**Hand-over after the visit: foldable mini camera quadcopter**

The customer sells gadgets and toys by mail. They want a small four-rotor craft with a camera for beginners, who fly it in living rooms and sheltered gardens and carry it in a coat pocket. They will take 200,000 a year.

What they need:

- Flying, it must stay within 220 × 220 mm over the turning rotors, so that it passes through doors and between furniture.
- Folded, it must go into their carry case, whose pocket is 105 × 75 × 45 mm. Nothing may be taken off first.
- Flying mass is under 80 g, for knocks against people.
- It flies for 0.14 h on a charge. Their label and spare packs are fixed at 3.7 V, and the label says 12 W in a hover.
- It sends a live picture to a phone, holds its place over the floor without help, and notices a wall ahead or at either side.
- The owner changes the battery by hand, without tools, and can't put it in wrongly. The pack charges from the customer's USB micro-B lead at 5 V.
- Owners are rough with it. Allow 50 N from a thumb on the power control, 10 N from a hand that folds an arm against its stop, and 10 N down on the end of an open arm.
- It is sold as a toy, so EN 62115 applies. Use is dry, at 0 to 40 °C.

The customer already has the handset, which works at 2.4 GHz.

On our side: we are a plastics moulder with a hand assembly line. The toolroom will take no more than one slide in any mould. Nobody on the line can shim or set gears, so whatever turns has to run as it is put together.

## Design

**What the case and the label settle**

My mass budget is 63 g. Adding up allowances gives more: body 23, pack 19, four arms at 6 and four rotors at 1.1 make 70 g. I size the lift on 70 g, so each rotor carries 0.070 × 9.81 / 4 = 0.17 N in a hover.

The label gives 12 W × 0.14 h = 1.7 Wh, or 0.45 Ah at 3.7 V. A 600 mAh pouch leaves about a quarter unused.

The case decides the layout. Rotors that lift this mass on 12 W are too big to pack unfolded.

**Folding into 105 × 75 × 45 mm**

| Choice | Alternative | Why it loses |
|---|---|---|
| Front arms 19 mm above the rear ones, folded past each other | All arms level, folded end to end | 68 + 64 = 132 mm of arm, against 105 |
| | All arms level, folded side by side | 28.6 mm body + 4 gear pods of 13.5 = 82.6 mm, against 75 |
| Blades that fold on the hub | Rigid 73 mm rotors laid along the arms | About 140 mm long, against 105 |
| Motor lying in the arm, geared 28:9 | Upright motor, driving directly | 2.6 A in a hover, against 2 A for short bursts; the rear stack also grows by over 6 mm and lifts the top past 45 |

The rear arms fold first, and the front ones close over them. Folded rear blades reach 19.6 mm above the ground and the front hinge's socket starts at 20.7, so about 1 mm is left.

Each hinge lies 4 mm beside its arm's centre line. With the hinge on the line, the folded front arm's inner face would be 10.3 mm from the middle of the craft, inside a flank that stands at 13.5.

**From a 7 mm motor to an upright shaft**

The motor is a bought coreless can, 7 × 20 mm, 19,000 rpm/V and 0.55 ohm. Its torque constant is 60 / (2π × 19,000) = 0.50 mN m/A.

- A hover needs about 1.3 mN m at 11,000 rpm on each rotor (estimate). Through 3.11:1 that is 0.42 mN m at the motor, or 0.84 A; with losses I count 1.05 A.
- The motor then turns at 34,200 rpm and needs 34,200 / 19,000 + 1.05 × 0.55 = 2.4 V of the 3.7.
- At 2 A the motor gives 1.0 mN m, so 3.1 at the rotor before losses and about 2.6 after them.

A bevel pair would need its pinion set lengthwise, which our line can't do. A crown gear accepts a plain pinion anywhere along its teeth: they reach 0.4 mm past the crown's on either side, and the motor can shift 0.3.

The crown's teeth face down. Lift and tooth force both push it up against the upper bush, so the depth of mesh stays the same. The shaft is 1.5 mm, with 1.46 mm journals in two flanged sintered bushes.

**Arms that are gearbox, motor mount and hinge**

Each arm is two mouldings that meet at the motor's axis. Both halves then pull straight, and three saddles of 6.91 mm squeeze the 7 mm can.

A hand's 10 N at the rotor gives 10 × 46.5 = 465 N mm at the neck, 8 mm from the hinge. As a closed box of 9.3 × 6.8 mm with 1.1 mm walls (section modulus about 55 mm³) it sees 8.5 MPa, and a little over 9 where the root screw's head is sunk. If the halves slid freely on each other it would be about 40 MPa, near the yield of ABS. So one of the four screws sits at the root, 10.4 mm out.

Hollow 4 mm posts carry the hinge, and the motor's two leads pass through the upper one. They lie loose, so a fold twists them over their whole length. Bumps on the root click into grooved fingers of the shells. I estimate 20 mN m of hold, against 2.6 from the rotor. The ends of the shell's openings are the stops.

**Blades and hub**

Each blade turns on a 1.6 mm pin moulded on the hub, and spinning throws it straight. One cap and one screw hold both blades, so a broken blade is a one-screw repair.

**Shells, seam and the one-slide rule**

The seam steps from 4.5 mm at the tail up to 23.5 mm at the nose, following the two hinge levels. The infrared collars at nose and flanks are centred on it, so each shell forms half a collar without a slide. The upper shell's single slide forms the battery window and the tail lamp's seat.

The power button lands on a well floor in the shell 0.3 mm after the switch clicks. A thumb's 50 N then bears on about 30 mm², 1.7 MPa.

**Seeing, sensing and power**

- One camera looks ahead. A second looks down and measures drift over the floor.
- Three infrared emitters (nose and both flanks) share one receiver in the nose. A black sleeve keeps stray light off its back.
- The flight board carries the four motor switches, a master switch ahead of them and a watchdog timer. A second board handles video, and a seven-pole link joins the two boards, with enough loop to open the shells.
- At the most the pack gives about 8.4 A, through a 10 A fuse and four blade contacts, two to each pole.

**A pack that goes in one way**

The cell and its charge board are shut in a welded tray that slides in at the tail. Two keels fit only the window's lower notch, so the pack is refused upside down. Back to front, the steep faces of its latch's barbs strike the belly's catches; with the latch held up, its paddle strikes a wall of the belly before the pack is halfway in. A fingertip lifts the latch and draws the pack by its paddle. The USB socket is in the pack's nose, so charging happens outside the craft.

**Materials and processes at 200,000 a year**

| Pieces | Material | Process | What it asks of the shape |
|---|---|---|---|
| Shells, arms, covers, tray, lid, trim, button, camera housing, hub caps | ABS | Injection moulding | Walls about 1 mm; 2° of draft outside on shells and arms |
| Eyes | Tinted PC | Injection moulding | A flat for the gate |
| Crown gears, hubs | PA6 | Injection moulding | Bores tight on knurls |
| Pinions | Acetal | Injection moulding | A collar for the gate |
| Blades, two hands | PP | Injection moulding, polished tool | Edges 0.6 mm or more along the aerofoil |
| Rotor shafts | Stainless 304 | Headed, knurled, ground | Knurls between the journals and at the top |
| Three boards | FR4 | Etched, placed, reflowed | Rounded corners |
| Barometer foam | Foam | Die-cut | Plain square |

Bought: motors, bushes, cell, cameras, lamps, receiver with its sleeve, connectors, power switch, master switch, watchdog timer, aerial and 30 tapping screws.

**Putting it together, and getting back in**

1. Build each arm upside down: bush, shaft with its gear, motor, then the cover with its own bush, and four screws.
2. Fit button, eyes, wedge, lamps, receiver and flight board into the upper shell.
3. Lay that shell on its back in a nest, seat the arms and plug in their motors.
4. Screw the video board, with the lower camera under it, into the belly and fit the front camera. Plug in the link, close the belly and drive four screws.
5. Press on the hubs against an anvil that reaches each shaft through its open foot. Add blades and caps.
6. Solder the charge board to the cell, weld the pack shut and slide it in.

For service, the belly's four screws open the craft to the arms and to both boards, which have screws of their own.

**Check against the brief**

| Target | Verdict |
|---|---|
| 220 × 220 mm flying | Met: 193 × 172 |
| 105 × 75 × 45 mm folded | Met: 94 × 65 × 40 |
| Under 80 g | Met on the estimate: 63 g budget, 70 g by the sum; to be weighed |
| 0.14 h | To be tested: 0.6 Ah / 3.3 A = 0.18 h to an empty cell |
| 3.7 V, 12 W | Voltage met; power just missed on the estimate, as 3.3 A × 3.7 V = 12.2 W at 70 g: arms and shells must lose weight, and a hover be measured |
| 50 N on the power control | Well floor is pressed at 1.7 MPa; its bending, the roof round the well, and the switch and board under it, to be tested |
| 10 N folding against the stop | To be tested |
| 10 N on an open arm | About 9 MPa near the root if the root screw keeps the halves from sliding, against about 80 N; screw and hinge to be tested |
| Picture, holding place, walls | Provided for; to be tested |
| Battery change, micro-B charging | Met by keels, latch and the pack's 5 V charger; each lift strains the latch by 1.5 × 1.4 × 1.7 / 17.7² = 1.1 %, so its life is to be tested |
| EN 62115 | To be tested, with a caught rotor as below |
| Dry, 0 to 40 °C | To be tested: a hover at 40 °C, with 1.05² × 0.55 = 0.6 W in each motor's winding, and a cold cell at 0 °C |
| 2.4 GHz handset | Radio and aerial are provided; the customer has to tell us the handset's protocol |
| One slide in a mould | Met: one each in upper shell and tray, none elsewhere |
| No gear setting | Moulded seats fix the mesh; whether the tolerances of arm, bushes and crown stay within its 0.12 mm of backlash has to be worked out |

Weak spots still open:

- The sideways view is short, perhaps 0.4 m against 1.7 m ahead, because the only receiver faces forward. Each flank needs its own receiver, unless the customer finds 0.4 m enough; I have to ask. Nothing looks behind.
- A push down on a hub drops the crown 0.2 mm and closes the teeth lightly. The lower bush must sit higher, to take the push before they do.

**A caught rotor must not overheat its arm**

Firmware alone can't be trusted to stop a caught rotor: if it hangs at full power on a full cell of 4.2 V, the motor draws 4.2 / 0.55 = 7.6 A and makes about 32 W of heat inside an ABS arm, and the pack's 10 A fuse may never blow. A resettable fuse for each motor is no sure answer: one that passes the 2 A bursts trips near 4 A, and a rotor caught in a hover draws only 2.4 / 0.55 = 4.4 A.

So a watchdog timer resets the controller 0.1 s after the firmware's last pulse, and resistors then hold the master switch and all four motor switches open. By then a caught motor has made 32 × 0.1 = 3.2 J, which warms its 3.3 g can by about 2 °C. The master switch also cuts off a motor whose own switch has failed closed.

The firmware is no part of this design yet. While it runs, it must open the same switches above 2.5 A. That limit alone would miss a rotor caught below a third of full power, which can go on making 2.5² × 0.55 = 3.4 W. The firmware must therefore also open them when a motor draws over half its standing current for 0.3 s; in a hover it draws 1.05 A of 4.4.

Before release, this is to be tested with a rotor held at part and full power, the firmware running and halted, and with one that drags but still turns, as that can draw up to 2.5 A unnoticed. If this overheats the arm, the firmware needs a lower limit for currents that last.

design.py (build123d, millimetres) builds the pieces and their assembly, and ends with product, the parts list, where each made piece names the folder of its shop programs. Part 1 of 3:

FILE: design.py
"""Folding mini camera quadcopter. The nose points to -y, and +x is the craft's left."""

import math
from functools import cache
from typing import NamedTuple

from build123d import *


WALL = 1
DRAFT = 2
RIB_DRAFT = 0.5
NOTCH_DRAFT = 3  # of openings whose edges the mould shuts on
GAP = 0.1  # round a piece that is set into another
LEAD_IN = 0.3
# Inside corners are drawn without the radius of about 0.2 that the moulds' tools leave

# Tapping screws 1.2 x 4, and 1.2 x 3 in the hubs
SCREW_D, SCREW_L, HUB_SCREW_L, SCREW_HEAD_D, SCREW_HEAD_H = 1.2, 4, 3, 2.3, 1
PILOT_D, CLEAR_D, COUNTERBORE_D, BOSS_D = 0.95, 1.4, 2.9, 2.8
TIP_ROOM = 0.5  # under the screw's tip


class End(NamedTuple):
    """The pair of arms at one end of the body."""
    pivot_x: float
    pivot_y: float
    level: float  # of the motor's axis
    length: float  # from pivot to rotor
    way: int  # -1 toward the nose, 1 toward the tail
    fold: float


FRONT = End(14.9, -13.6, 27, 54.5, -1, 118)
REAR = End(16.3, 24.2, 8, 50.5, 1, 119)
SPREAD = 31  # of an open arm from the x axis


class Corner(NamedTuple):
    """One arm with its rotor, and how its hub and blades stand."""
    name: str
    end: End
    side: int
    hub_angle: float
    blade_angles: tuple

    @property
    def hand(self):
        """1: the arm folds clockwise and its rotor turns anticlockwise, seen from above."""
        return self.side * self.end.way


CORNERS = (
    Corner("Front left", FRONT, 1, 22, (-6, -1)),
    Corner("Front right", FRONT, -1, -25, (-18, 3)),
    Corner("Rear left", REAR, 1, -30, (-6, -18)),
    Corner("Rear right", REAR, -1, 44, (0, -9)),
)

# Arms: x runs from the pivot to the rotor, and z = 0 is the seam between arm and cover
ARM_W, ARM_TOP_W, ARM_H, ARM_WALL = 9.3, 5.5, 4.7, 1.1
ARM_OFFSET = 4  # of the centre line from the pivot
ROOT_H, ROOT_R, ROOT_NECK = 3.4, 4.2, 8
HEEL = 2.1  # from the pivot to the root's inboard face
STEP_OUTER, STEP_INNER, STEP_RUN = 10.6, 15.1, 0.8
ROOT_SCREW, ROOT_DOME_D = 10.4, 2.4
SPIGOT_D, SPIGOT_H = 2.2, 0.4
POST_D, POST_H, POST_BORE = 4, 1.4, 2.2
LOWER_POST_H, LOWER_POST_TAPER = 2, 0.5  # it finds the belly's socket blind
HINGE_PLAY, END_PLAY, SOCKET_WALL, WIRE_SLOT = 0.15, 0.1, 1, 1.8
WIRE_SLOT_ANGLE = {FRONT: 125, REAR: 180}
BUMP_R, BUMP_REACH, BUMP_SWELL = 0.6, 4.75, 2.5  # detent bumps on the root
FINGER_W, FINGER_T, FINGER_CATCH, FINGER_PRELOAD = 7, {FRONT: 1.3, REAR: 1.15}, 0.5, 0.2  # detent fingers of the shells
WINDOW_AT, WINDOW_L, WINDOW_W = 9.6, 2.8, 6.8  # from the rotor
VENT_AT, VENT_PITCH, VENT_COUNT, VENT_L, VENT_W, VENT_SIDE = 16.5, 3.5, 3, 1.4, 1.8, 2.5
POD_R, POD_RIM_H, POD_H, POD_NECK_R = 6.75, 3.5, 5.2, 2.7
EAR_D, EAR_H = 3.6, 3.8
EARS = ((-6, 4.8), (-6, -4.8), (7.4, 0))  # from the rotor
EAR_PAD, CUP_R, CUP_H, POD_LIP_H = 1.5, 5.9, 3.1, 0.7
FOOT_R, FOOT_BORE = 2.3, 2.2  # open, so that an anvil backs the shaft when its hub is pressed on
PINION_WAY, RIB_T = 4.6, 1.15

# Coreless motor 7 x 20 and its gearing
MOTOR_D, MOTOR_L, MOTOR_SHAFT_D, MOTOR_SHAFT_OUT, MOTOR_NOSE_D = 7, 20, 0.8, 5, 2.5
MOTOR_AT = 7.5  # front face from the rotor
MOTOR_END_PLAY = 0.3
SADDLES = (VENT_AT - VENT_PITCH / 2, VENT_AT + VENT_PITCH / 2, MOTOR_AT + MOTOR_L - 2.5)  # from the rotor
SQUEEZE, PINION_PRESS, SHAFT_PRESS = 0.09, 0.05, 0.08  # interference of the saddles, of the pinion, and of crown and hub; the knurls' crests add to it
CRUSH_RIBS, CRUSH_RIB_R, CRUSH = 6, 0.25, 0.06  # in the bushes' seats
MODULE, PRESSURE_ANGLE, BACKLASH, TIP_LAND = 0.3, 20, 0.12, 0.12
PINION_TEETH, PINION_SHIFT, PINION_L, PINION_AT = 9, 0.3, 2.5, 3.7
PINION_COLLAR_D, PINION_COLLAR_L = 3.5, 0.8
CROWN_TEETH, CROWN_INNER_R, CROWN_OUTER_R = 28, 4.1, 4.95
CROWN_TIP, CROWN_ROOT, CROWN_BACK = 1.2, 1.85, 2.65  # over the motor's axis
CROWN_HUB_D, CROWN_HUB_TOP, CROWN_HUB_FOOT = 3.1, 2.75, -1.7
CROWN_HOLES, CROWN_HOLE_D, CROWN_HOLE_AT = 5, 1.5, 2.75
BUSH_BORE, BUSH_D, BUSH_L, BUSH_FLANGE_D, BUSH_FLANGE_T = 1.5, 3, 2, 4, 0.4
FLOAT_UP, FLOAT_DOWN = 0.05, 0.15  # the crown runs against the upper bush; a push on the hub lands it on the lower one
UPPER_BUSH, LOWER_BUSH = CROWN_HUB_TOP + FLOAT_UP, CROWN_HUB_FOOT - FLOAT_DOWN  # thrust faces
SHAFT_D, JOURNAL_D, SHAFT_TIP_D, SHAFT_FOOT, SHAFT_TOP = 1.5, 1.46, 1.4, -4.2, 8.7

# Rotors: heights over the motor's axis
BLADE_PIVOT, HUB_W = 4.6, 6.2
HUB_FOOT, HUB_PLATE, HUB_SLEEVE_D, HUB_POST_D = 5.4, 8.6, 4, 3.2
PIN_D, PIN_IN_CAP, EYE_R, EYE_T, EYE_PLAY = 1.6, 0.6, 2.4, 1.4, 0.2
BLADE_LEVEL = HUB_PLATE + WALL + (EYE_T + EYE_PLAY) / 2
CAP_FOOT, CAP_T, CAP_RIB, CAP_POCKET, CAP_SINK = HUB_PLATE + WALL + EYE_T + EYE_PLAY, 1.5, 0.5, 0.4, 0.5
CAP_TOP = CAP_FOOT + CAP_T
BLADE_PLAN = (  # from the pivot: along, across (+ leads), corner radius
    (1, 2.1, 0), (2.8, 2.5, 0), (4.9, 3.4, 4), (32.2, 3.2, 1.8), (31.8, -3.5, 1.8), (10.3, -6.9, 3.5), (2.8, -2.6, 0), (1, -2.1, 0))
BLADE_SECTIONS = (  # along; leading edge across and up; trailing edge across and up; camber; thickness of middle and edges
    (0.5, 3.7, 0, -3.7, 0, 0, 1.3, 1.3), (3.2, 3.7, 0, -3.7, 0, 0, 1.3, 1.3), (6.7, 3.7, 0.5, -5.5, -2.1, 0.4, 1.1, 0.8),
    (10.3, 3.7, 0.9, -7.2, -3.6, 0.65, 1, 0.6), (21.6, 3.7, 0.9, -5.6, -1.7, 0.55, 0.95, 0.6), (33, 3.7, 0.9, -4, -0.5, 0.4, 0.9, 0.6))
BLADE_SPANS = (BLADE_SECTIONS[:2], BLADE_SECTIONS[1:4], BLADE_SECTIONS[3:])  # root, neck and aerofoil
BLADE_FOLD = (-102, 119)  # toward the trailing and the leading edge
HUB_STOWED, BLADES_STOWED = 70, (112, -75)  # from the arm, and from the hub

# Body
REAR_SEAM, FRONT_SEAM = (end.level - ROOT_H - END_PLAY for end in (REAR, FRONT))
SEAM_FALL = (4, 16)  # where the seam slants down the flank
LEAN = (FRONT_SEAM - REAR_SEAM) * math.tan(math.radians(DRAFT))
HALF_W, NOSE, TAIL, NOSE_CORNER = 14.3, -41.7, 42.2, 1.8  # at the rear seam's height
CREST_Y, CREST_Z, BOW_R, CROWN_R = 12, 36.5, 200, 80
TAIL_BEVEL, HULL_EDGE_R = 38, 1.2
CHEEK_PLAN = ((12.4, -2.7), (4.2, -31.8), (12, -41.7), (17.6, -37.8), (19.7, -13.5), (19.7, -9.8))
CHEEK_BLEND, EYE_BLEND = 8, 5.5  # radii of their outer front corners
CHEEK_Z, CHEEK_ROLL, CHEEK_DIVE, CHEEK_BEVEL = 34.4, 8, 6.5, 1.3  # its top over the front pivot, and the top's slopes
SHOULDER_PLAN = ((11, 14.6), (21, 21.5), (21, 33.7), (18, 35.6), (15.5, 36.2), (14.4, 37.3), (13.6, 39.2), (11, 39.2))
SHOULDER_Z, SHOULDER_SLOPE, SHOULDER_BEVEL = 16, 35, 0.9  # its roof over the rear pivot
EYE_PLAN = ((8.7, -25.1), (7, -31.7), (12.6, -38.7), (15.3, -36.4), (16.2, -26.8))
EYE_SINK, EYE_LEDGE = 0.7, 0.7
EYE_FLAT = 0.6  # off the tip, where the gate is cut
WEDGE_SIDE = ((9, 29.5), (5.3, 3.5), (1, -17))
WEDGE_TIP, WEDGE_T, WEDGE_SINK = -17.4, 1, 0.7
DIMPLE_Y, DIMPLE_D, DIMPLE_DEPTH = -15.6, 0.8, 0.2  # near the wedge's tip
SCOOP_W, SCOOP_FRONT, SCOOP_REAR, SCOOP_H, SCOOP_RIBS, SCOOP_BEVEL = 8.4, 19.4, 27.3, 1, 4, 30
STAKES = ((5.5, 24), (-5.5, 24), (0, -9.5))
STAKE_D, STAKE_HEAD_D, STAKE_HEAD_H = 1.2, 2.2, 0.5
BUTTON_D, BUTTON_TOP, BUTTON_DOME = 7, 37, 0.3
BUTTON_FLANGE, BUTTON_FLANGE_D, BUTTON_FLANGE_T, BUTTON_STEM_D = 34.8, 8.2, 0.9, 2.2  # the flange lies under the wedge
BUTTON_PLAY, BUTTON_OVERTRAVEL = 0.3, 0.3  # across, and from the switch's click to the well's floor
COLLAR_D, TAIL_COLLAR_OUT, NOSE_COLLAR_OUT, NOSE_SENSOR_X = 4.6, 1, 1.9, 10.6
FLANK_COLLAR_D, FLANK_COLLAR_OUT = 5.3, 1.2
TAIL_LAMP_Z = 27.5
BELLY, BELLY_BEVEL, CHIN_Y, CHIN_Z, SHELF_T = 1.5, 1.8, -34, 10.5, 1.2
SHELL_SCREWS = ((11.2, -22, FRONT_SEAM), (13.2, 36, REAR_SEAM))
SCREW_WAY, LIP_H = 3.4, 1.2
PRY_X, PRY_W, PRY_H = 11.2, 2.6, 0.6  # slot in the tail's seam, under the upper shell's gate
BELLY_VENTS, BELLY_VENT_PITCH, BELLY_VENT_W, BELLY_VENT_L, BELLY_VENT_Y = 5, 2.8, 1.3, 16, 11
NOSE_FEET, NOSE_FOOT_L = (8.5, -31), 4

# Infrared parts and the tail lamp, in 3 mm lamp packages
LAMP_D, LAMP_FLANGE_D, LAMP_FLANGE_T, LAMP_LEAD, LAMP_PITCH = 3, 3.8, 1, 2.5, 2.54
NOSE_EMITTER_H, SIDE_EMITTER_H, RECEIVER_H = 4, 2.3, 2.7  # the receiver's collar shades its face from the nose emitter
LAMP_LEAD_W, SLEEVE_T = 0.45, 0.2  # the sleeve keeps the emitters' stray light off the receiver's back

# Cameras
CAMERA_W, CAMERA_T, LENS_D, LENS_H = 8, 3.4, 5.5, 1.2
HOUSING_W, HOUSING_FRONT = 14, -43.1
HOUSING_H, HOUSING_R, HOUSING_FLANGE_Y, DOWN_CAMERA_Y = 10.4, 2, -39.6, -24.5
HOUSING_Z = FRONT_SEAM - GAP - HOUSING_H / 2
GUSSET_T, GUSSET_TOP_L, GUSSET_FOOT_L = 1.3, 1.7, 9.3  # behind the housing's flange

# Battery pack
PACK_W, PACK_FRONT, PACK_REAR, PACK_FLOOR, PACK_TOP, PACK_LID_T = 22.7, -15.5, 42, 11.4, 22.7, 1.1
PACK_RIM = PACK_TOP - PACK_LID_T
PACK_NOSE_L, PACK_NOSE_IN, PACK_NOSE_UP, PACK_NOSE_DOWN = 3, 1.5, 1, 0.5  # its lead-in at the sides, underneath and on top
PACK_PLAY, PACK_END_PLAY, PACK_STOP_T = 0.15, 0.2, 1.4  # at each side, and at the stop and the catch
UPPER_GUIDES, LOWER_GUIDES, GUIDE_RAMP = (9, 16, 32.5), (-11.8, -4.8, 3), 0.4  # ribs along the flanks
KEEL_H = 1.2  # two keels pass only the window's lower notch, so the pack can't go in upside down
LATCH_W, LATCH_ROOT, LATCH_BLOCK_L, LATCH_TIP, LATCH_Z = 17, 24.2, 1.8, 41.9, 8.5  # a tongue under the pack's closed floor
LATCH_ROOT_T, LATCH_TIP_T, LATCH_LIFT = 1.4, 1.1, 5.5  # the lift in degrees
BARB_W, BARB_L, BARB_H, BARB_BITE = 1.3, 3, 1.2, 1
PADDLE_W, PADDLE_T, PADDLE_H = 12.8, 1.2, 4.5  # a fingertip presses the tongue up and draws the pack by this
KEEPER_FACE, RECESS_FRONT, LATCH_WAY = 40.2, 29, LATCH_W / 2 + 0.3  # the belly's catches and its finger recess
CELL_L, CELL_W, CELL_T, CELL_BOARD_L, CELL_REAR = 42, 20, 8, 3, 40.7  # pouch 802042, with its protection board ahead of it
POLES = ("VBAT", "VBAT", "GND", "GND")  # of socket, plug and both their boards, from -x to +x
CELL_LEADS = {POLES[0]: -5.6, POLES[-1]: 5.6, "THERMISTOR": -7.9}  # their x
SOCKET_W, SOCKET_L, SOCKET_H, SOCKET_PIN_Y = 8.4, 8.5, 4, PACK_FRONT + 7.5
CONTACT_PITCH, CONTACT_T, CONTACT_H, CONTACT_L, CONTACT_FUNNEL, CONTACT_PIN_D = 2, 0.5, 2, 4, 0.4, 0.7
PLUG_T, PLUG_ROWS, PLUG_CLEAR = 5, 3, 0.3  # two rows of pins; its face stays clear when the pack is on its stop
SOCKET_Z = PACK_RIM - SOCKET_H / 2
PLUG_Y = PACK_FRONT - PACK_END_PLAY - PLUG_CLEAR - PLUG_T / 2
USB_W, USB_L, USB_H, USB_MOUTH_W, USB_MOUTH_H = 7.5, 5, 2.45, 6.9, 1.85  # USB micro-B receptacle
USB_Y = PACK_FRONT + 0.6  # its mouth
CHARGE_LAMP, CHARGE_LAMP_HOLE = (6.4, -12), 1.2

# Boards
BOARD_T, BOARD_HOLE_D, BOARD_CORNER_R = 0.8, 1.5, 1
FLIGHT_Z, WIFI_Z = 25.2, 6.2  # undersides
FLIGHT_PLAN = ((10.2, 33), (10.2, -8), (8, -10.5), (8, -26), (13.5, -28.5), (13.5, -34))
FLIGHT_SCREWS = ((7.8, 17.5), (5.8, -22.8))
WIFI_W, WIFI_NOSE_W, WIFI_FRONT, WIFI_REAR, WIFI_SCREW = 19, 15.4, -29.5, 20.5, (7.2, -2)
WIFI_PLAN = ((WIFI_W / 2, WIFI_REAR), (WIFI_W / 2, -12), (WIFI_NOSE_W / 2, -14), (WIFI_NOSE_W / 2, WIFI_FRONT))
CHARGE_PLAN, CHARGE_Z = ((10.1, -6.2), (10.1, -12.1), (9, -14.3)), PACK_RIM - SOCKET_H - BOARD_T
SWITCH_TRAVEL = 0.25
WELL_FLOOR = BUTTON_FLANGE - BUTTON_FLANGE_T - SWITCH_TRAVEL - BUTTON_OVERTRAVEL
FOAM_W, FOAM_H, FOAM_AT = 5, 3, (0, 27.2)  # over the barometer
MASTER_SWITCH, MASTER_SWITCH_AT = (3.3, 3.3, 1), (0, 2)  # size, and place under the flight board
WATCHDOG, WATCHDOG_AT = (2.9, 2.8, 1.2), (0, 10)  # the same, over its legs
FLIGHT_TOP, WIFI_TOP = FLIGHT_Z + BOARD_T, WIFI_Z + BOARD_T

# Tactile switch under the power button
TACT_SWITCH_W = 6  # body, both ways
TACT_SWITCH_H = 4.3  # height of the button's top over the board
TACT_SWITCH_HB = 3.5  # height of the body over the board
TACT_SWITCH_BUTTON = 3.5  # button diameter
TACT_SWITCH_RIM = 4.3  # height of the button's round part; below H if a square head for a cap stands on it
TACT_SWITCH_SQ = 0.0  # side of the square head, 0 if none
TACT_SWITCH_PX = 8  # terminals apart along x, middle of hole or pad
TACT_SWITCH_PY = 4.5  # terminals apart along y
TACT_SWITCH_LEG = 0.7  # terminal width
TACT_SWITCH_PIN = 0  # terminal length below the board's top, 0 for surface mount
TACT_SWITCH_SPAN = 9  # width over the terminals

# Where the leads meet the boards: the middle of each row of holes, or the socket's mouth
MOTOR_SOCKETS = {FRONT: (6.9, -6), REAR: (6.9, REAR.pivot_y)}  # under the flight board
MOTOR_SOCKET_W, MOTOR_SOCKET_L, MOTOR_SOCKET_H, MOTOR_SOCKET_PITCH = 4.2, 4.5, 1.65, 1.2  # Pico-EZmate, 2 poles, mated
FLANK_PADS, NOSE_PADS, TAIL_PADS, AERIAL_PAD = (7, 0), (10.2, -32.3), (0, 31.3), (0, -32.5)
RECEIVER_PITCH = 1.6
FLIGHT_LINK_Y, WIFI_LINK_Y = -28, -18  # both ahead of the pack
LINK_W, LINK_T, LINK_SOCKET_H, LINK_H, LINK_PITCH = 9, 2.9, 4.25, 6.3, 1  # JST SH, 7 poles, top entry: bare socket and mated
FLEX_MOUTH, LOWER_FLEX_MOUTH, FLEX_H = WIFI_FRONT + 0.7, -10.8, 1
WIFI_MODULE_Y, WIFI_AERIAL = 11, (-4.6, 15.8)
AERIAL_W, AERIAL_L, AERIAL_Y = 6, 16, 24.3  # across the floor
CELL_WIRE, MOTOR_WIRE, SIGNAL_WIRE, COAX, FLEX_T = 1, 0.6, 0.5, 0.8, 0.2
WIRE_BEND = 2.1  # radius of the leads' bends

ON_BASE = (Align.CENTER, Align.CENTER, Align.MIN)
HANGING = (Align.CENTER, Align.CENTER, Align.MAX)


def tan(degrees):
    return math.tan(math.radians(degrees))


def turned(point, degrees):
    return tuple(Vector(point).rotate(Axis.Z, degrees))[:2]


def both_sides(points):
    return [(side * x, *rest) for x, *rest in points for side in (1, -1)]


def symmetric(half):
    """A closed outline from its +x half."""
    return [*half, *((-x, y) for x, y in reversed(half))]


def box_plan(x0, x1, y0, y1):
    return (x0, y0), (x1, y0), (x1, y1), (x0, y1)


def pair(part):
    return [part, part.mirror(Plane.YZ)]


def blended(plan, corner, radius):
    """An outline with one of its corners rounded."""
    with BuildSketch() as outline:
        Polygon(*plan, align=None)
        fillet(outline.vertices().sort_by_distance((*plan[corner], 0))[0], radius)
    return outline.sketch


def prism(plan, start, end, inset=0, angle=DRAFT):
    """An outline (points or a sketch) drawn up or down from the height start, narrowing by the draft."""
    with BuildPart() as block:
        with BuildSketch(Plane.XY.offset(start)):
            add(plan) if isinstance(plan, Sketch) else Polygon(*plan, align=None)
            if inset:
                offset(amount=-inset, kind=Kind.INTERSECTION)
        extrude(amount=end - start)
        if angle:
            draft(block.faces().filter_by(Axis.Z, reverse=True), Plane((0, 0, start), z_dir=(0, 0, end - start)), angle)
    return block.part


def peg(x, y, d, start, end, angle=RIB_DRAFT):
    """A round boss or core pin of diameter d at the height start, narrowing toward end."""
    height = abs(end - start)
    with BuildPart() as cone:
        with Locations(Plane((x, y, start), z_dir=(0, 0, end - start))):
            Cone(d / 2, d / 2 - height * tan(angle), height, align=ON_BASE) if angle else Cylinder(d / 2, height, align=ON_BASE)
    return cone.part


def revolved(profile, x=0, y=0):
    """A body of revolution from (radius, height) points."""
    with BuildPart() as body:
        with BuildSketch(Plane.XZ):
            Polygon(*profile, align=None)
        revolve(axis=Axis.Z)
    return body.part.translate((x, y, 0))


def mouth(d, z, way):
    """The lead-in of a bore that starts at the height z and runs up (1) or down (-1)."""
    return peg(0, 0, d + 2 * LEAD_IN, z, z + way * (LEAD_IN + GAP), 45)


# ---------------------------------------------------------------- arms

ARM_INNER, ARM_OUTER = ARM_OFFSET - ARM_W / 2, ARM_OFFSET + ARM_W / 2
NECK = (ROOT_NECK, ARM_INNER)
RAMP_START = turned((ROOT_R, 0), math.degrees(math.atan2(ARM_INNER, ROOT_NECK) - math.acos(ROOT_R / math.hypot(*NECK))))
HEEL_START = turned((-HEEL, math.sqrt(ROOT_R**2 - HEEL**2)), -SPREAD)
HEEL_CORNER = (ARM_OUTER * tan(SPREAD) - HEEL / math.cos(math.radians(SPREAD)), ARM_OUTER)
PILOT_DEPTH = SCREW_L - EAR_PAD + TIP_ROOM

# The gear pod's two halves as (radius, height from the seam): the arm's dome and the cover's cup with its foot
POD_RIM_R, POD_SEAT, CUP_SEAT = POD_R - POD_RIM_H * tan(DRAFT), UPPER_BUSH + BUSH_FLANGE_T, BUSH_FLANGE_T - LOWER_BUSH
POD = ((0, 0), (POD_R, 0), (POD_RIM_R, POD_RIM_H), (POD_RIM_R - 0.5, POD_RIM_H + 0.5), (POD_NECK_R + 0.3, POD_H - 0.3), (POD_NECK_R, POD_H), (0, POD_H))
POD_ROOM = ((0, 0), (POD_R - WALL, 0), (POD_R - WALL - 0.05, CROWN_BACK + 0.4), (POD_NECK_R, POD_H - 1.3), (POD_NECK_R - 0.3, POD_SEAT), (0, POD_SEAT))
CUP = ((0, 0), (POD_R, 0), (POD_R - 0.05, WALL), (CUP_R, WALL), (CUP_R - 0.1, CUP_H), (FOOT_R + 0.4, ARM_H + 0.2), (FOOT_R, ARM_H + 0.6),
       (FOOT_R - 0.2, REAR.level - 0.4), (FOOT_R - 0.6, REAR.level), (0, REAR.level))
CUP_ROOM = ((0, 0), (CUP_R - WALL, 0), (CUP_R - WALL - 0.1, CUP_H - 0.6), (FOOT_R + 0.3, ARM_H - WALL), (FOOT_R, CUP_SEAT), (0, CUP_SEAT))


def arm_plan(tip):
    with BuildSketch() as plan:
        with BuildLine():
            Polyline(RAMP_START, NECK, (tip, ARM_INNER), (tip, ARM_OUTER), HEEL_CORNER, HEEL_START)
            ThreePointArc(HEEL_START, (-ROOT_R, 0), RAMP_START)
        make_face()
    return plan.sketch


def arm_ridge(tip, depth):
    """The bevelled back of the arm, from the slanted step to tip, depth under the skin."""
    foot = ROOT_H - depth
    knee = ROOT_H - 0.4 * depth
    half = lambda z: ARM_W / 2 - depth - z * tan(DRAFT)
    section = [(half(foot), foot), *([(half(knee), knee)] if depth else []), (ARM_TOP_W / 2 - 0.4 * depth, ARM_H - depth)]
    along = Vector(STEP_INNER - STEP_OUTER, -ARM_W, 0).normalized()
    facing = along.cross(Vector(0, 0, -1)) * (ARM_H - ROOT_H) - Vector(0, 0, STEP_RUN)
    with BuildPart() as ridge:
        with BuildSketch(Plane.YZ), Locations((ARM_OFFSET, 0)):
            Polygon(*symmetric(section), align=None)
        extrude(amount=tip)
        split(bisect_by=Plane((STEP_OUTER, ARM_OUTER, ROOT_H), z_dir=facing).offset(depth), keep=Keep.TOP)
    return ridge.part


@cache
def arm_beam(end, depth=0):
    """Root and beam of one half, above the seam; with a depth, the room inside as far as the motor's front face."""
    tip = end.length - (MOTOR_AT - GAP / 2 - depth if depth else POD_NECK_R)
    with BuildPart() as beam:
        add(prism(arm_plan(tip), 0, ROOT_H - depth, inset=depth))
        add(arm_ridge(tip - depth - ROOT_H * tan(DRAFT), depth))
    return beam.part


def arm_half(end, pod, pod_room, ear_height, boss_d, post_h, post_taper):
    """What arm and cover share, both drawn above the seam: walls, ears, motor saddles and the hollow pivot post."""
    rotor, motor_rear = end.length, end.length - MOTOR_AT - MOTOR_L - MOTOR_END_PLAY
    with BuildPart() as room:
        add(arm_beam(end, ARM_WALL))
        with Locations(*((rotor - at, ARM_OFFSET, 0) for at in SADDLES)):
            add(prism(box_plan(-RIB_T / 2, RIB_T / 2, -ARM_W, ARM_W), ARM_H, 0, angle=RIB_DRAFT), mode=Mode.SUBTRACT)
        with BuildSketch(Plane.YZ.offset(motor_rear + 1)), Locations((ARM_OFFSET, 0)):
            Circle((MOTOR_D - SQUEEZE) / 2)
        extrude(amount=MOTOR_L - 2)
        for side in (1, -1):  # the motor's rear stops
            edges = sorted(ARM_OFFSET + side * y for y in (PINION_WAY / 2, ARM_W))
            add(prism(box_plan(motor_rear - RIB_T, motor_rear, *edges), ARM_H, 0, angle=RIB_DRAFT), mode=Mode.SUBTRACT)
        add(peg(ROOT_SCREW, ARM_OFFSET, boss_d, ROOT_H + WALL, 0), mode=Mode.SUBTRACT)
        add(prism(box_plan(rotor - MOTOR_AT - 1, rotor - POD_NECK_R - 1, ARM_OFFSET - PINION_WAY / 2, ARM_OFFSET + PINION_WAY / 2), 0, ARM_H - ARM_WALL))
        add(revolved(pod_room, rotor, ARM_OFFSET))
    with BuildPart() as half:
        add(arm_beam(end))
        add(revolved(pod, rotor, ARM_OFFSET))
        with BuildPart(mode=Mode.PRIVATE) as ear:
            add(peg(0, 0, EAR_D, 0, ear_height, DRAFT))
            fillet(ear.edges().group_by(Axis.Z)[-1], 0.3)
        with Locations(*ear_places(end)):
            add(ear.part)
        with Locations((0, 0, ROOT_H)):
            Cylinder(POST_D / 2, post_h, align=ON_BASE)
        chamfer(half.edges().filter_by_position(Axis.Z, ROOT_H + post_h - 0.01, ROOT_H + post_h + 0.01).filter_by_position(Axis.X, -POST_D, POST_D), post_taper)
        add(room.part, mode=Mode.SUBTRACT)
        Hole(POST_BORE / 2)
    return half.part


def ear_places(end):
    return [(end.length + x, ARM_OFFSET + y) for x, y in EARS]


def arm_screw_places(end):
    return [*ear_places(end), (ROOT_SCREW, ARM_OFFSET)]


def bump_places(end):
    """The bumps that lie in the groove of the shell's finger when the arm is open and when it is folded."""
    return [turned((BUMP_REACH - BUMP_R, 0), 180 - SPREAD + fold) for fold in (0, end.fold)]


def bumps(end):
    """They swell away from the seam, so that they bear on the finger's tip."""
    top = ROOT_H - 2 * GAP
    return [revolved(((0, 0), (BUMP_R / 3, 0), (BUMP_R, BUMP_SWELL), (BUMP_R, top), (0, top)), *at) for at in bump_places(end)]


def bush_seat(end, depth):
    """A clear bore whose crush ribs grip the bush."""
    with BuildPart() as bore:
        with BuildSketch(), Locations((end.length, ARM_OFFSET)):
            Circle((BUSH_D + GAP) / 2)
            with PolarLocations((BUSH_D - CRUSH) / 2 + CRUSH_RIB_R, CRUSH_RIBS):
                Circle(CRUSH_RIB_R, mode=Mode.SUBTRACT)
        extrude(amount=depth)
    return bore.part


def root_dome():
    with BuildPart() as dome:
        with BuildSketch(Plane.XZ):
            with BuildLine():
                TangentArc((0, EAR_H), (ROOT_DOME_D / 2, ROOT_H), tangent=(1, 0))
                Polyline((ROOT_DOME_D / 2, ROOT_H), (0, ROOT_H), (0, EAR_H))
            make_face()
        revolve(axis=Axis.Z)
    return dome.part.translate((ROOT_SCREW, ARM_OFFSET, 0))


@cache
def vented_arm(end):
    with BuildPart() as arm:
        add(arm_half(end, POD, POD_ROOM, EAR_H, BOSS_D, POST_H, LEAD_IN))
        add([mouth(POST_BORE, ROOT_H - ARM_WALL, 1), mouth(POST_BORE, ROOT_H + POST_H, -1)], mode=Mode.SUBTRACT)  # the leads pass no sharp edge
        add(root_dome())
        with Locations((ROOT_SCREW, ARM_OFFSET)):
            Cylinder(SPIGOT_D / 2, SPIGOT_H, align=HANGING)
        if end == REAR:
            add(bumps(end))
        with Locations(*arm_screw_places(end)):
            Hole(PILOT_D / 2, PILOT_DEPTH)
        add(bush_seat(end, POD_H), mode=Mode.SUBTRACT)
        with BuildSketch(Plane.XY.offset(ARM_H)), Locations((end.length, ARM_OFFSET)):
            with Locations((-WINDOW_AT, 0)):
                RectangleRounded(WINDOW_L, WINDOW_W, 0.3)
            with Locations((-VENT_AT, 0)), GridLocations(VENT_PITCH, 2 * VENT_SIDE, VENT_COUNT, 2):
                RectangleRounded(VENT_L, VENT_W, 0.3)
        extrude(amount=-ARM_H / 2, mode=Mode.SUBTRACT)
    return arm.part


@cache
def arm_cover(end):
    with BuildPart() as cover:
        add(arm_half(end, CUP, CUP_ROOM, EAR_PAD, COUNTERBORE_D + 1.6, LOWER_POST_H, LOWER_POST_TAPER))
        with BuildSketch(), Locations((end.length, ARM_OFFSET)):  # the lip that centres the two bushes on each other
            Circle(POD_R - WALL - GAP / 2)
            Circle(CUP_R - WALL + GAP / 2, mode=Mode.SUBTRACT)
            Rectangle(2 * POD_R, PINION_WAY + 1, align=(Align.MAX, Align.CENTER), mode=Mode.SUBTRACT)
        extrude(amount=-POD_LIP_H)
        if end == FRONT:
            add(bumps(end))
        with Locations(*arm_screw_places(end)):
            Hole(CLEAR_D / 2, EAR_PAD)
            add(peg(0, 0, COUNTERBORE_D + 0.1, ARM_H, EAR_PAD, 1), mode=Mode.SUBTRACT)
        with Locations((ROOT_SCREW, ARM_OFFSET)):
            Hole((SPIGOT_D + GAP) / 2, SPIGOT_H + GAP)
        add(bush_seat(end, CUP_SEAT + BUSH_L + 0.3), mode=Mode.SUBTRACT)
        add(peg(end.length, ARM_OFFSET, FOOT_BORE, CUP_SEAT, REAR.level), mode=Mode.SUBTRACT)
    return cover.part.mirror(Plane.XY)


def make_front_left_arm():
    return mirror(vented_arm(FRONT), Plane.XZ)


def make_front_right_arm():
    return vented_arm(FRONT)


def make_rear_left_arm():
    return vented_arm(REAR)


def make_rear_right_arm():
    return mirror(vented_arm(REAR), Plane.XZ)


def make_front_left_arm_cover():
    return mirror(arm_cover(FRONT), Plane.XZ)


def make_front_right_arm_cover():
    return arm_cover(FRONT)


def make_rear_left_arm_cover():
    return arm_cover(REAR)


def make_rear_right_arm_cover():
    return mirror(arm_cover(REAR), Plane.XZ)


# ---------------------------------------------------------------- gearing

PINION_R = MODULE * PINION_TEETH / 2
PINION_BASE_R = PINION_R * math.cos(math.radians(PRESSURE_ANGLE))
PINION_TIP_R, PINION_ROOT_R = (PINION_R + MODULE * (PINION_SHIFT + depth) for depth in (0.9, -1.2))


def pinion_half_tooth(r):
    """Half the angle that an involute tooth spans at radius r, in degrees."""
    involute = lambda a: math.tan(a) - a
    at_pitch = (math.pi / 2 + 2 * PINION_SHIFT * tan(PRESSURE_ANGLE)) / PINION_TEETH
    return math.degrees(at_pitch + involute(math.radians(PRESSURE_ANGLE)) - involute(math.acos(min(PINION_BASE_R / r, 1))))


def make_pinion():
    radii = (PINION_ROOT_R, PINION_BASE_R, (PINION_BASE_R + PINION_TIP_R) / 2, PINION_TIP_R)
    rising, falling = ([turned((r, 0), side * pinion_half_tooth(r)) for r in radii] for side in (-1, 1))
    with BuildSketch() as tooth:
        with BuildLine():
            Polyline(rising[1], rising[0], (0, 0), falling[0], falling[1])
            ThreePointArc(*rising[1:])
            ThreePointArc(*falling[1:])
            Line(rising[-1], falling[-1])
        make_face()
    with BuildPart() as pinion:
        with BuildSketch():
            Circle(PINION_ROOT_R + 0.01)
            with PolarLocations(0, PINION_TEETH):
                add(tooth.sketch)
        extrude(amount=PINION_L)
        Cylinder(PINION_COLLAR_D / 2, PINION_COLLAR_L, align=ON_BASE)
        Hole((MOTOR_SHAFT_D - PINION_PRESS) / 2)
        chamfer(pinion.edges().filter_by(GeomType.CIRCLE).filter_by(lambda e: e.radius < MOTOR_SHAFT_D / 2), 0.12)
    return pinion.part


def crown_tooth_section(r):
    """At radius r the crown is a rack that rolls on the pinion; its pressure angle grows outward."""
    rolling = r * PINION_TEETH / CROWN_TEETH
    slope = math.tan(math.acos(PINION_BASE_R / rolling))
    half = math.pi * r / CROWN_TEETH - rolling * math.radians(pinion_half_tooth(rolling)) - BACKLASH / 2
    tip = max(CROWN_TIP, rolling - (half - TIP_LAND / 2) / slope)
    with BuildSketch(Plane.YZ.offset(r)) as section:
        Polygon(*symmetric([(half + (z - rolling) * slope, z) for z in (tip, CROWN_ROOT)]), align=None)
    return section.sketch


def make_crown_gear():
    with BuildPart() as tooth:
        loft([crown_tooth_section(r) for r in (CROWN_INNER_R, (CROWN_INNER_R + CROWN_OUTER_R) / 2, CROWN_OUTER_R - 0.05)])
    hub_r = CROWN_HUB_D / 2
    with BuildPart() as gear:
        add(revolved(((0, CROWN_HUB_FOOT), (hub_r - 0.1, CROWN_HUB_FOOT), (hub_r, CROWN_ROOT), (CROWN_OUTER_R, CROWN_ROOT), (CROWN_OUTER_R, CROWN_BACK),
                      (hub_r, CROWN_BACK), (hub_r, CROWN_HUB_TOP), (0, CROWN_HUB_TOP))))
        with PolarLocations(0, CROWN_TEETH, 180 / CROWN_TEETH):
            add(tooth.part)
        with PolarLocations(CROWN_HOLE_AT, CROWN_HOLES):
            Hole(CROWN_HOLE_D / 2)
        Hole((SHAFT_D - SHAFT_PRESS) / 2)
        chamfer(gear.edges().filter_by(GeomType.CIRCLE).filter_by(lambda e: e.radius < SHAFT_D / 2), 0.2)
    return gear.part


def shaft_profile(journal_d=JOURNAL_D):
    """Journal, knurled seat of the crown gear, journal, knurled seat of the hub."""
    journal, seat, tip = journal_d / 2, SHAFT_D / 2, SHAFT_TIP_D / 2
    return [(0, SHAFT_FOOT), (journal - 0.15, SHAFT_FOOT), (journal, SHAFT_FOOT + 0.15), (journal, CROWN_HUB_FOOT), (seat, CROWN_HUB_FOOT + 0.1),
            (seat, CROWN_HUB_TOP - 0.1), (journal, CROWN_HUB_TOP), (journal, POD_H), (tip, HUB_FOOT), (tip, SHAFT_TOP - 0.15), (tip - 0.15, SHAFT_TOP), (0, SHAFT_TOP)]


def make_rotor_shaft():
    # The rolled knurls, straight under the gear and crossed under the hub, stand 0.08 over the diameter and are drawn plain
    with BuildPart() as shaft:
        with BuildSketch(Plane.XZ):
            Polygon(*shaft_profile(), align=None)
        revolve(axis=Axis.Z)
    return shaft.part


# ---------------------------------------------------------------- rotors

HUB_L = 2 * BLADE_PIVOT + HUB_W


def make_hub():
    with BuildPart() as hub:
        with BuildSketch(Plane.XY.offset(HUB_PLATE)):
            SlotOverall(HUB_L, HUB_W)
        extrude(amount=WALL)
        add(peg(0, 0, HUB_SLEEVE_D, HUB_PLATE, HUB_FOOT, DRAFT))
        add(peg(0, 0, HUB_POST_D, HUB_PLATE + WALL, CAP_FOOT, 0))
        for side in (1, -1):
            add(peg(side * BLADE_PIVOT, 0, PIN_D, HUB_PLATE + WALL, CAP_FOOT + PIN_IN_CAP, 0))
        chamfer(hub.edges().group_by(Axis.Z)[-1], 0.3)
        add(peg(0, 0, SHAFT_TIP_D - SHAFT_PRESS, HUB_FOOT, SHAFT_TOP, 0), mode=Mode.SUBTRACT)
        chamfer(hub.edges().group_by(Axis.Z)[0].sort_by(SortBy.RADIUS)[0], 0.2)
        Hole(PILOT_D / 2)
    return hub.part


def make_hub_cap():
    with BuildPart() as cap:
        with BuildSketch(Plane.XY.offset(CAP_FOOT)):
            SlotOverall(HUB_L, HUB_W)
        extrude(amount=CAP_T, taper=DRAFT)
        with BuildSketch(Plane.XY.offset(CAP_TOP)):  # the fields between the ribs
            SlotOverall(HUB_L - 2 * CAP_RIB, HUB_W - 2 * CAP_RIB)
            Rectangle(HUB_L, CAP_RIB, mode=Mode.SUBTRACT)
            with GridLocations(BLADE_PIVOT - CAP_RIB / 2, 0, 3, 1):
                Rectangle(CAP_RIB, HUB_W, mode=Mode.SUBTRACT)
            Circle(COUNTERBORE_D / 2 + CAP_RIB, mode=Mode.SUBTRACT)
        extrude(amount=-CAP_POCKET, mode=Mode.SUBTRACT)
        with Locations((0, 0, CAP_TOP)):
            CounterBoreHole(CLEAR_D / 2, COUNTERBORE_D / 2, CAP_SINK)
        with Locations((0, 0, CAP_FOOT)), GridLocations(2 * BLADE_PIVOT, 0, 2, 1):
            Hole((PIN_D + GAP) / 2, PIN_IN_CAP + GAP)
    return cap.part


def aerofoil(along, lead, lead_z, trail, trail_z, camber, thickness, edge):
    middle, crest = (lead + trail) / 2, (lead_z + trail_z) / 2 + camber
    with BuildSketch(Plane.YZ.offset(along)) as section:
        with BuildLine():
            for up in (0.5, -0.5):
                Spline((lead, lead_z + up * edge), (middle, crest + up * thickness), (trail, trail_z + up * edge))
            for y, z in ((lead, lead_z), (trail, trail_z)):
                Line((y, z - edge / 2), (y, z + edge / 2))
        make_face()
    return section.sketch


@cache
def make_anticlockwise_blade():
    with BuildPart() as blade:
        for span in BLADE_SPANS:
            loft([aerofoil(*row) for row in span])
        with BuildSketch() as plan:
            Polygon(*(corner[:2] for corner in BLADE_PLAN), align=None)
            for x, y, radius in BLADE_PLAN:
                if radius:
                    fillet(plan.vertices().sort_by_distance((x, y, 0))[0], radius)
        extrude(amount=HUB_W, both=True, mode=Mode.INTERSECT)
        Cylinder(EYE_R, EYE_T)
        Hole((PIN_D + EYE_PLAY) / 2)
    return blade.part


def make_clockwise_blade():
    return mirror(make_anticlockwise_blade(), Plane.XZ)


# ---------------------------------------------------------------- shells

HULL_PLAN = symmetric([(HALF_W, TAIL), (HALF_W, NOSE + NOSE_CORNER), (HALF_W - NOSE_CORNER, NOSE)])
TUB_PLAN = symmetric([(HALF_W + LEAN, TAIL + LEAN), (HALF_W + LEAN, SEAM_FALL[1]), (HALF_W - LEAN, SEAM_FALL[0]),
                      (HALF_W - LEAN, NOSE + LEAN + NOSE_CORNER - 0.4), (HALF_W - LEAN - NOSE_CORNER + 0.4, NOSE + LEAN)])
CHEEK_TOP = Plane((FRONT.pivot_x, FRONT.pivot_y, CHEEK_Z), z_dir=(tan(CHEEK_ROLL), -tan(CHEEK_DIVE), 1))
CHEEK_OUTLINE, EYE_OUTLINE = blended(CHEEK_PLAN, 3, CHEEK_BLEND), blended(EYE_PLAN, 3, EYE_BLEND)
SHOULDER_TOP = Plane((REAR.pivot_x, REAR.pivot_y, SHOULDER_Z), z_dir=(tan(SHOULDER_SLOPE), 0, 1))
FLOOR, SKY = BELLY + WALL, CREST_Z + 4
BEVEL_LOSS = 2 - math.sqrt(2)  # of a 45 degree bevel, for each millimetre under the skin
FINGER_FACE = BUMP_REACH - FINGER_CATCH  # from the pivot
FINGERS = {FRONT: (CREST_Z - 3.8, FRONT_SEAM + 2 * GAP), REAR: (FLOOR, PACK_FLOOR - PACK_PLAY - 2 * GAP)}  # heights of root and tip


def tail_at(z):
    return TAIL - (z - REAR_SEAM) * tan(DRAFT)


def roof_z(x, y):
    on_ridge = CREST_Z - BOW_R + math.sqrt(BOW_R**2 - (y - CREST_Y) ** 2)
    return CREST_Z - CROWN_R + math.sqrt((on_ridge - CREST_Z + CROWN_R) ** 2 - x**2)


# Each lamp's seat stands on the wall's inner face and looks along its z
NOSE_SEATS = [Plane((x, NOSE + LEAN + WALL + GAP, FRONT_SEAM), x_dir=(1, 0, 0), z_dir=(0, -1, 0)) for x in (NOSE_SENSOR_X, -NOSE_SENSOR_X)]
FLANK_SEATS = [Plane((side * (HALF_W - LEAN - WALL - GAP), 0, FRONT_SEAM), x_dir=(0, 1, 0), z_dir=(side, 0, 0)) for side in (1, -1)]
TAIL_SEAT = Plane((0, tail_at(TAIL_LAMP_Z) - WALL - GAP, TAIL_LAMP_Z), x_dir=(1, 0, 0), z_dir=(0, 1, 0))


def collars(seats, out, d=COLLAR_D):
    with BuildPart() as bosses:
        with Locations(*(seat.offset(WALL / 2) for seat in seats)):
            Cylinder(d / 2, WALL / 2 + GAP + out, align=ON_BASE)
    return bosses.part


def lamp_bores(seats):
    with BuildPart() as bores:
        with Locations(*seats):
            Cylinder((LAMP_D + GAP) / 2, WALL + NOSE_COLLAR_OUT + 1, align=ON_BASE)
            Cylinder(LAMP_FLANGE_D / 2 + GAP, LAMP_FLANGE_T + GAP, align=HANGING)
        with Locations(NOSE_SEATS[1]):  # room for the receiver's sleeve
            Cylinder(LAMP_FLANGE_D / 2 + SLEEVE_T + GAP, LAMP_FLANGE_T + SLEEVE_T + GAP, align=HANGING)
    return bores.part


@cache
def below_seam():
    with BuildPart() as side:
        with BuildSketch(Plane.YZ):
            Polygon((-60, -20), (60, -20), (60, REAR_SEAM), (SEAM_FALL[1], REAR_SEAM), (SEAM_FALL[0], FRONT_SEAM), (-60, FRONT_SEAM), align=None)
        extrude(amount=40, both=True)
    return side.part


@cache
def under_roof(depth):
    """All that lies under the back, which is bowed lengthwise, crowned across and bevelled at the tail."""
    arch = [(y, roof_z(0, y) - depth) for y in (NOSE - 2, CREST_Y, TAIL_BEVEL - depth * tan(22.5))]
    bevel_end = (arch[-1][0] + 6, arch[-1][1] - 6)
    axis = Axis((0, 0, CREST_Z - CROWN_R), (0, 1, 0))
    with BuildPart() as vault:
        with BuildSketch(Plane.YZ, mode=Mode.PRIVATE) as profile:
            with BuildLine():
                ThreePointArc(*arch)
                Polyline(arch[-1], bevel_end, (bevel_end[0], 0), (arch[0][0], 0), arch[0])
            make_face()
        revolve(profile.sketch.rotate(axis, -25), axis, 50)
    return vault.part


def hull(depth):
    with BuildPart() as body:
        add(prism(HULL_PLAN, REAR_SEAM, SKY, depth))
        add(under_roof(depth), mode=Mode.INTERSECT)
        if not depth:
            along = lambda e: e.bounding_box().min.Z > REAR_SEAM + 1 and e.bounding_box().size.X < 2 and e.center().Y > NOSE + 2 * NOSE_CORNER
            upright = lambda e: e.bounding_box().size.Z > FRONT_SEAM and e.center().Y > 0
            across = lambda e: e.bounding_box().size.X > HALF_W and e.center().Y > TAIL_BEVEL + 1 and e.center().Z > FRONT_SEAM
            fillet([e for e in body.edges() if along(e) or upright(e) or across(e)], HULL_EDGE_R)
    return body.part


def cheek(depth):
    with BuildPart() as body:
        add(prism(CHEEK_OUTLINE, FRONT_SEAM, SKY, depth))
        split(bisect_by=CHEEK_TOP.offset(-depth), keep=Keep.BOTTOM)
        chamfer(body.faces().sort_by(Axis.Z)[-1].edges(), CHEEK_BEVEL - BEVEL_LOSS * depth)
    return body.part


def shoulder(depth):
    """Its room ends square, ahead of the screw boss."""
    plan = (*SHOULDER_PLAN[:4], (SHOULDER_PLAN[0][0], SHOULDER_PLAN[3][1])) if depth else SHOULDER_PLAN
    with BuildPart() as body:
        add(prism(plan, REAR_SEAM, SHOULDER_Z + 5, depth))
        split(bisect_by=SHOULDER_TOP.offset(-depth), keep=Keep.BOTTOM)
        chamfer(body.faces().sort_by(Axis.Z)[-1].edges().sort_by(Axis.Y)[0], SHOULDER_BEVEL - BEVEL_LOSS * depth)
    return body.part


@cache
def canopy(depth=0):
    """The upper shell as a solid; with a depth, what lies that far under its skin."""
    with BuildPart() as body:
        add(hull(depth))
        add(pair(cheek(depth)))
        add(pair(shoulder(depth)))
    return body.part


def arm_sweep(end):
    """The opening for one root. Its two ends are the arm's stops."""
    reach = 2 * ROOT_NECK
    folded = [turned(point, -end.fold) for point in ((ROOT_NECK + 2.5, ARM_INNER), NECK, RAMP_START)]
    plan = [(0, 0), HEEL_CORNER, (reach, ARM_OUTER), turned((1.5 * reach, 0), -end.fold / 2), *folded]
    plan = [(end.pivot_x + x, end.pivot_y + end.way * y) for x, y in (turned(point, SPREAD) for point in plan)]
    half = ROOT_H + END_PLAY
    return prism(plan, end.level - half, end.level + half, ROOT_H * tan(DRAFT) - 2 * half * tan(NOTCH_DRAFT) - 0.02, NOTCH_DRAFT)


def detent_finger(end, root, tip):
    face = end.pivot_x - FINGER_FACE
    lean = abs(tip - root) * tan(RIB_DRAFT)
    with BuildPart() as finger:
        add(prism(box_plan(face - FINGER_T[end], face + lean, end.pivot_y - FINGER_W / 2, end.pivot_y + FINGER_W / 2), root, tip, angle=RIB_DRAFT))
        add(peg(end.pivot_x - BUMP_REACH + FINGER_PRELOAD + BUMP_R + GAP, end.pivot_y, 2 * (BUMP_R + GAP), tip, root), mode=Mode.SUBTRACT)
    return finger.part


def upper_socket(end):
    """Takes the hollow post; the motor's leads leave by its slot."""
    foot, top = end.level + ROOT_H + END_PLAY, end.level + 11
    with BuildPart() as socket:
        add(peg(0, 0, POST_D + HINGE_PLAY + 2 * SOCKET_WALL, top, foot))
        add(peg(0, 0, POST_D + HINGE_PLAY, foot, top), mode=Mode.SUBTRACT)
        add(mouth(POST_D + HINGE_PLAY, foot, 1), mode=Mode.SUBTRACT)
        add(prism(box_plan(0, POST_D, -WIRE_SLOT / 2, WIRE_SLOT / 2), foot, top, angle=RIB_DRAFT), rotation=(0, 0, WIRE_SLOT_ANGLE[end]), mode=Mode.SUBTRACT)
    return socket.part.translate((end.pivot_x, end.pivot_y, 0))


def wedge_plan(grow=0):
    rear, _, front = WEDGE_SIDE
    with BuildSketch() as plan:
        with BuildLine():
            for side in (1, -1):
                ThreePointArc(*((side * x, y) for x, y in WEDGE_SIDE))
            Line(rear, (-rear[0], rear[1]))
            ThreePointArc(front, (0, WEDGE_TIP), (-front[0], front[1]))
        make_face()
        if grow:
            offset(amount=grow, kind=Kind.INTERSECTION)
    return plan.sketch


def over_roof(plan, depth, angle=0):
    """An outline from above the back down to depth under it."""
    with BuildPart() as block:
        add(prism(plan, CREST_Z - 6, SKY, angle=angle))
        add(under_roof(depth), mode=Mode.SUBTRACT)
    return block.part

def over_cheek(inset, depth):
    """The eye's outline from above the cheek down to depth under it."""
    with BuildPart() as block:
        add(prism(EYE_OUTLINE, FLIGHT_TOP, SKY, inset, angle=0))
        split(bisect_by=CHEEK_TOP.offset(-depth), keep=Keep.TOP)
    return block.part


def stake_seat(x, y):
    return roof_z(x, y) - WEDGE_SINK - WALL - 0.4


def battery_window(start, stop):
    """With the notch below it, which takes keels, latch and keepers."""
    with BuildPart() as window:
        with BuildSketch(Plane.XZ.offset(-start)):
            with Locations((0, (PACK_FLOOR + PACK_TOP) / 2)):
                RectangleRounded(PACK_W + 2 * PACK_PLAY, PACK_TOP - PACK_FLOOR + 2 * PACK_PLAY, WALL / 2)
            Polygon(*box_plan(-LATCH_WAY - GAP, LATCH_WAY + GAP, REAR_SEAM, PACK_FLOOR), align=None)
        extrude(amount=start - stop)
    return window.part


def guide_plan(face, y, thickness):
    """A rib on the flank, ramped toward the tail."""
    front, rear = y - thickness / 2, y + thickness / 2
    return (face, front), (HALF_W + 1, front), (HALF_W + 1, rear), (face + GUIDE_RAMP, rear), (face, rear - GUIDE_RAMP)


def upper_guide(y):
    """Hangs from the roof beside the pack; its ramped shoulder holds the pack down."""
    shoulder_z = PACK_TOP + PACK_PLAY
    face = PACK_W / 2 + PACK_PLAY - (CREST_Z - shoulder_z) * tan(RIB_DRAFT)
    with BuildPart() as rib:
        add(prism(box_plan(face - WALL, face + WALL, y - RIB_T / 2, y + RIB_T / 2), CREST_Z, shoulder_z, angle=RIB_DRAFT))
        chamfer(rib.edges().group_by(Axis.Z)[0].sort_by(Axis.Y)[-1], GUIDE_RAMP)
        add(prism(guide_plan(face, y, RIB_T + GAP), CREST_Z, SHOULDER_Z + 1, angle=RIB_DRAFT))
    return rib.part


@cache
def make_upper_shell():
    with BuildPart() as fittings:  # of the +x side
        add([upper_socket(FRONT), upper_socket(REAR)])
        add(detent_finger(FRONT, CREST_Z - 1, FINGERS[FRONT][1]))
        add(prism(box_plan(HALF_W - 2.2, HALF_W - 0.7, FRONT.pivot_y + BUMP_REACH + 0.5, CHEEK_PLAN[0][1]), CREST_Z, FRONT_SEAM, angle=RIB_DRAFT))  # the flank's end
        add(over_cheek(-EYE_LEDGE, EYE_SINK + EYE_LEDGE))
        for x, y, foot in (*SHELL_SCREWS, *((x, y, FLIGHT_TOP) for x, y in FLIGHT_SCREWS)):
            add(peg(x, y, BOSS_D + 2 * (CREST_Z - foot) * tan(RIB_DRAFT), CREST_Z, foot))
        beside_leads = (REAR.pivot_y + way * (WIRE_SLOT + RIB_T) / 2 for way in (1, -1))  # the rear motor's leads climb between these two, clear of the pack
        for y in (*UPPER_GUIDES, *beside_leads):
            add(upper_guide(y))
    with BuildPart() as room:
        add(canopy(WALL))
        add(pair(fittings.part), mode=Mode.SUBTRACT)
        add(over_roof(wedge_plan(WALL), WEDGE_SINK + WALL), mode=Mode.SUBTRACT)
        add(peg(0, 0, BUTTON_FLANGE_D + BUTTON_PLAY + 2 * WALL + 0.2, CREST_Z, WELL_FLOOR - WALL), mode=Mode.SUBTRACT)
        for x, y in STAKES:
            add(peg(x, y, STAKE_HEAD_D + 0.6, CREST_Z, stake_seat(x, y)), mode=Mode.SUBTRACT)
    with BuildPart() as shell:
        add(canopy())
        add([collars(NOSE_SEATS, NOSE_COLLAR_OUT), collars(FLANK_SEATS, FLANK_COLLAR_OUT, FLANK_COLLAR_D), collars([TAIL_SEAT], TAIL_COLLAR_OUT)])
        add(room.part, mode=Mode.SUBTRACT)
        add(below_seam(), mode=Mode.SUBTRACT)
        for end in (FRONT, REAR):
            add(pair(arm_sweep(end)), mode=Mode.SUBTRACT)
        add(lamp_bores([*NOSE_SEATS, *FLANK_SEATS, TAIL_SEAT]), mode=Mode.SUBTRACT)
        add(battery_window(TAIL - 2 * WALL, TAIL + 1), mode=Mode.SUBTRACT)
        add(over_roof(wedge_plan(GAP), WEDGE_SINK), mode=Mode.SUBTRACT)
        add(pair(over_cheek(-GAP, EYE_SINK)), mode=Mode.SUBTRACT)
        add(pair(over_cheek(EYE_LEDGE, 2 * WALL)), mode=Mode.SUBTRACT)
        add(peg(0, 0, BUTTON_FLANGE_D + BUTTON_PLAY + GAP, WELL_FLOOR, SKY, 0), mode=Mode.SUBTRACT)  # the button's well; its floor takes a hard push off the board
        add(peg(0, 0, BUTTON_STEM_D + BUTTON_PLAY, WELL_FLOOR - WALL, WELL_FLOOR, 0), mode=Mode.SUBTRACT)
        for x, y in STAKES:
            add(peg(x, y, STAKE_D + GAP, stake_seat(x, y), SKY, 0), mode=Mode.SUBTRACT)
        with Locations(*both_sides(SHELL_SCREWS[:1])):  # tapered spigots set the belly's front in place, as the keepers in their notch do its tail
            add(peg(0, 0, SPIGOT_D, 0, -SPIGOT_H, 15))
        with Locations(*both_sides(SHELL_SCREWS), *both_sides((x, y, FLIGHT_TOP) for x, y in FLIGHT_SCREWS)):
            add(peg(0, 0, PILOT_D, -SPIGOT_H, SCREW_L, 0), mode=Mode.SUBTRACT)
    return shell.part


@cache
def tub(depth=0):
    """The lower shell as a solid, before its seam is cut; with a depth, what lies that far under its skin."""
    chin = Plane((0, CHIN_Y, BELLY), z_dir=(0, CHIN_Z - BELLY, CHIN_Y - NOSE - 1))
    with BuildPart() as body:
        add(prism(TUB_PLAN, FRONT_SEAM, BELLY + depth, depth))
        chamfer(body.faces().sort_by(Axis.Z)[0].edges().filter_by(lambda e: e.center().Y > CHIN_Y), BELLY_BEVEL - BEVEL_LOSS * depth)
        split(bisect_by=chin.offset(depth), keep=Keep.TOP)
    return body.part


def screw_way(x, y, seam, grow=0):
    """The groove in the flank by which the driver reaches a shell screw."""
    with BuildSketch() as plan, Locations((x + 2, y)):
        SlotCenterToCenter(4, SCREW_WAY + 2 * grow + 2 * seam * tan(RIB_DRAFT))
    return prism(plan.sketch, 0, seam if grow else seam - SHELF_T, angle=RIB_DRAFT)


def camera_notch():
    half = HOUSING_W / 2 + GAP
    return prism(box_plan(-half, half, NOSE - 1.5, HOUSING_FLANGE_Y + 0.7), FRONT_SEAM, HOUSING_Z - HOUSING_H / 2 - GAP, angle=NOTCH_DRAFT)


def pry_slot():
    return prism(box_plan(PRY_X - PRY_W / 2, PRY_X + PRY_W / 2, TAIL - 1.5 * WALL, TAIL + WALL), REAR_SEAM, REAR_SEAM - PRY_H, angle=NOTCH_DRAFT)


KEEPER_TOP, KEEPER_INNER = LATCH_Z - BARB_H + BARB_BITE, LATCH_W / 2 - BARB_W


def paddle_way():
    """The gap between the keepers, by which paddle and fingertip leave the recess."""
    return prism(box_plan(-KEEPER_INNER, KEEPER_INNER, KEEPER_FACE - 2, TAIL + 2), KEEPER_TOP, BELLY, angle=NOTCH_DRAFT)


def keeper():
    """Stands in the tail's notch, and is braced by the rail."""
    face = KEEPER_FACE - (KEEPER_TOP - BELLY) * tan(RIB_DRAFT)
    inside, rear = tail_at(KEEPER_TOP) - WALL - GAP, TAIL - GAP
    plan = ((KEEPER_INNER - 1, face), (LATCH_WAY + WALL / 2, face), (LATCH_WAY + WALL / 2, inside), (LATCH_WAY, inside), (LATCH_WAY, rear), (KEEPER_INNER - 1, rear))
    with BuildPart() as stub:
        add(prism(plan, BELLY, KEEPER_TOP, angle=RIB_DRAFT))
        chamfer(stub.edges().group_by(Axis.Z)[-1].sort_by(Axis.Y)[-1], 2 * LEAD_IN)
        add(tub(), mode=Mode.INTERSECT)
    return stub.part


def gusset():
    """Backs the camera housing's flange over its whole height."""
    top, lean = FRONT_SEAM - WALL / 2, (HOUSING_Z - HOUSING_H / 2 - WALL - BELLY) * tan(RIB_DRAFT)
    x, face = HOUSING_W / 2 - GAP, HOUSING_FLANGE_Y + WALL + GAP / 2 - lean
    with BuildPart() as web:
        add(prism(box_plan(x, x + GUSSET_T, face, face + 2 * GUSSET_FOOT_L), BELLY, top, angle=RIB_DRAFT))
        split(bisect_by=Plane((0, face + GUSSET_TOP_L, top), z_dir=(0, top - FLOOR, GUSSET_FOOT_L - GUSSET_TOP_L)), keep=Keep.BOTTOM)
        chamfer(web.edges().group_by(Axis.Z)[-1].sort_by(Axis.Y)[0], LEAD_IN)
    return web.part
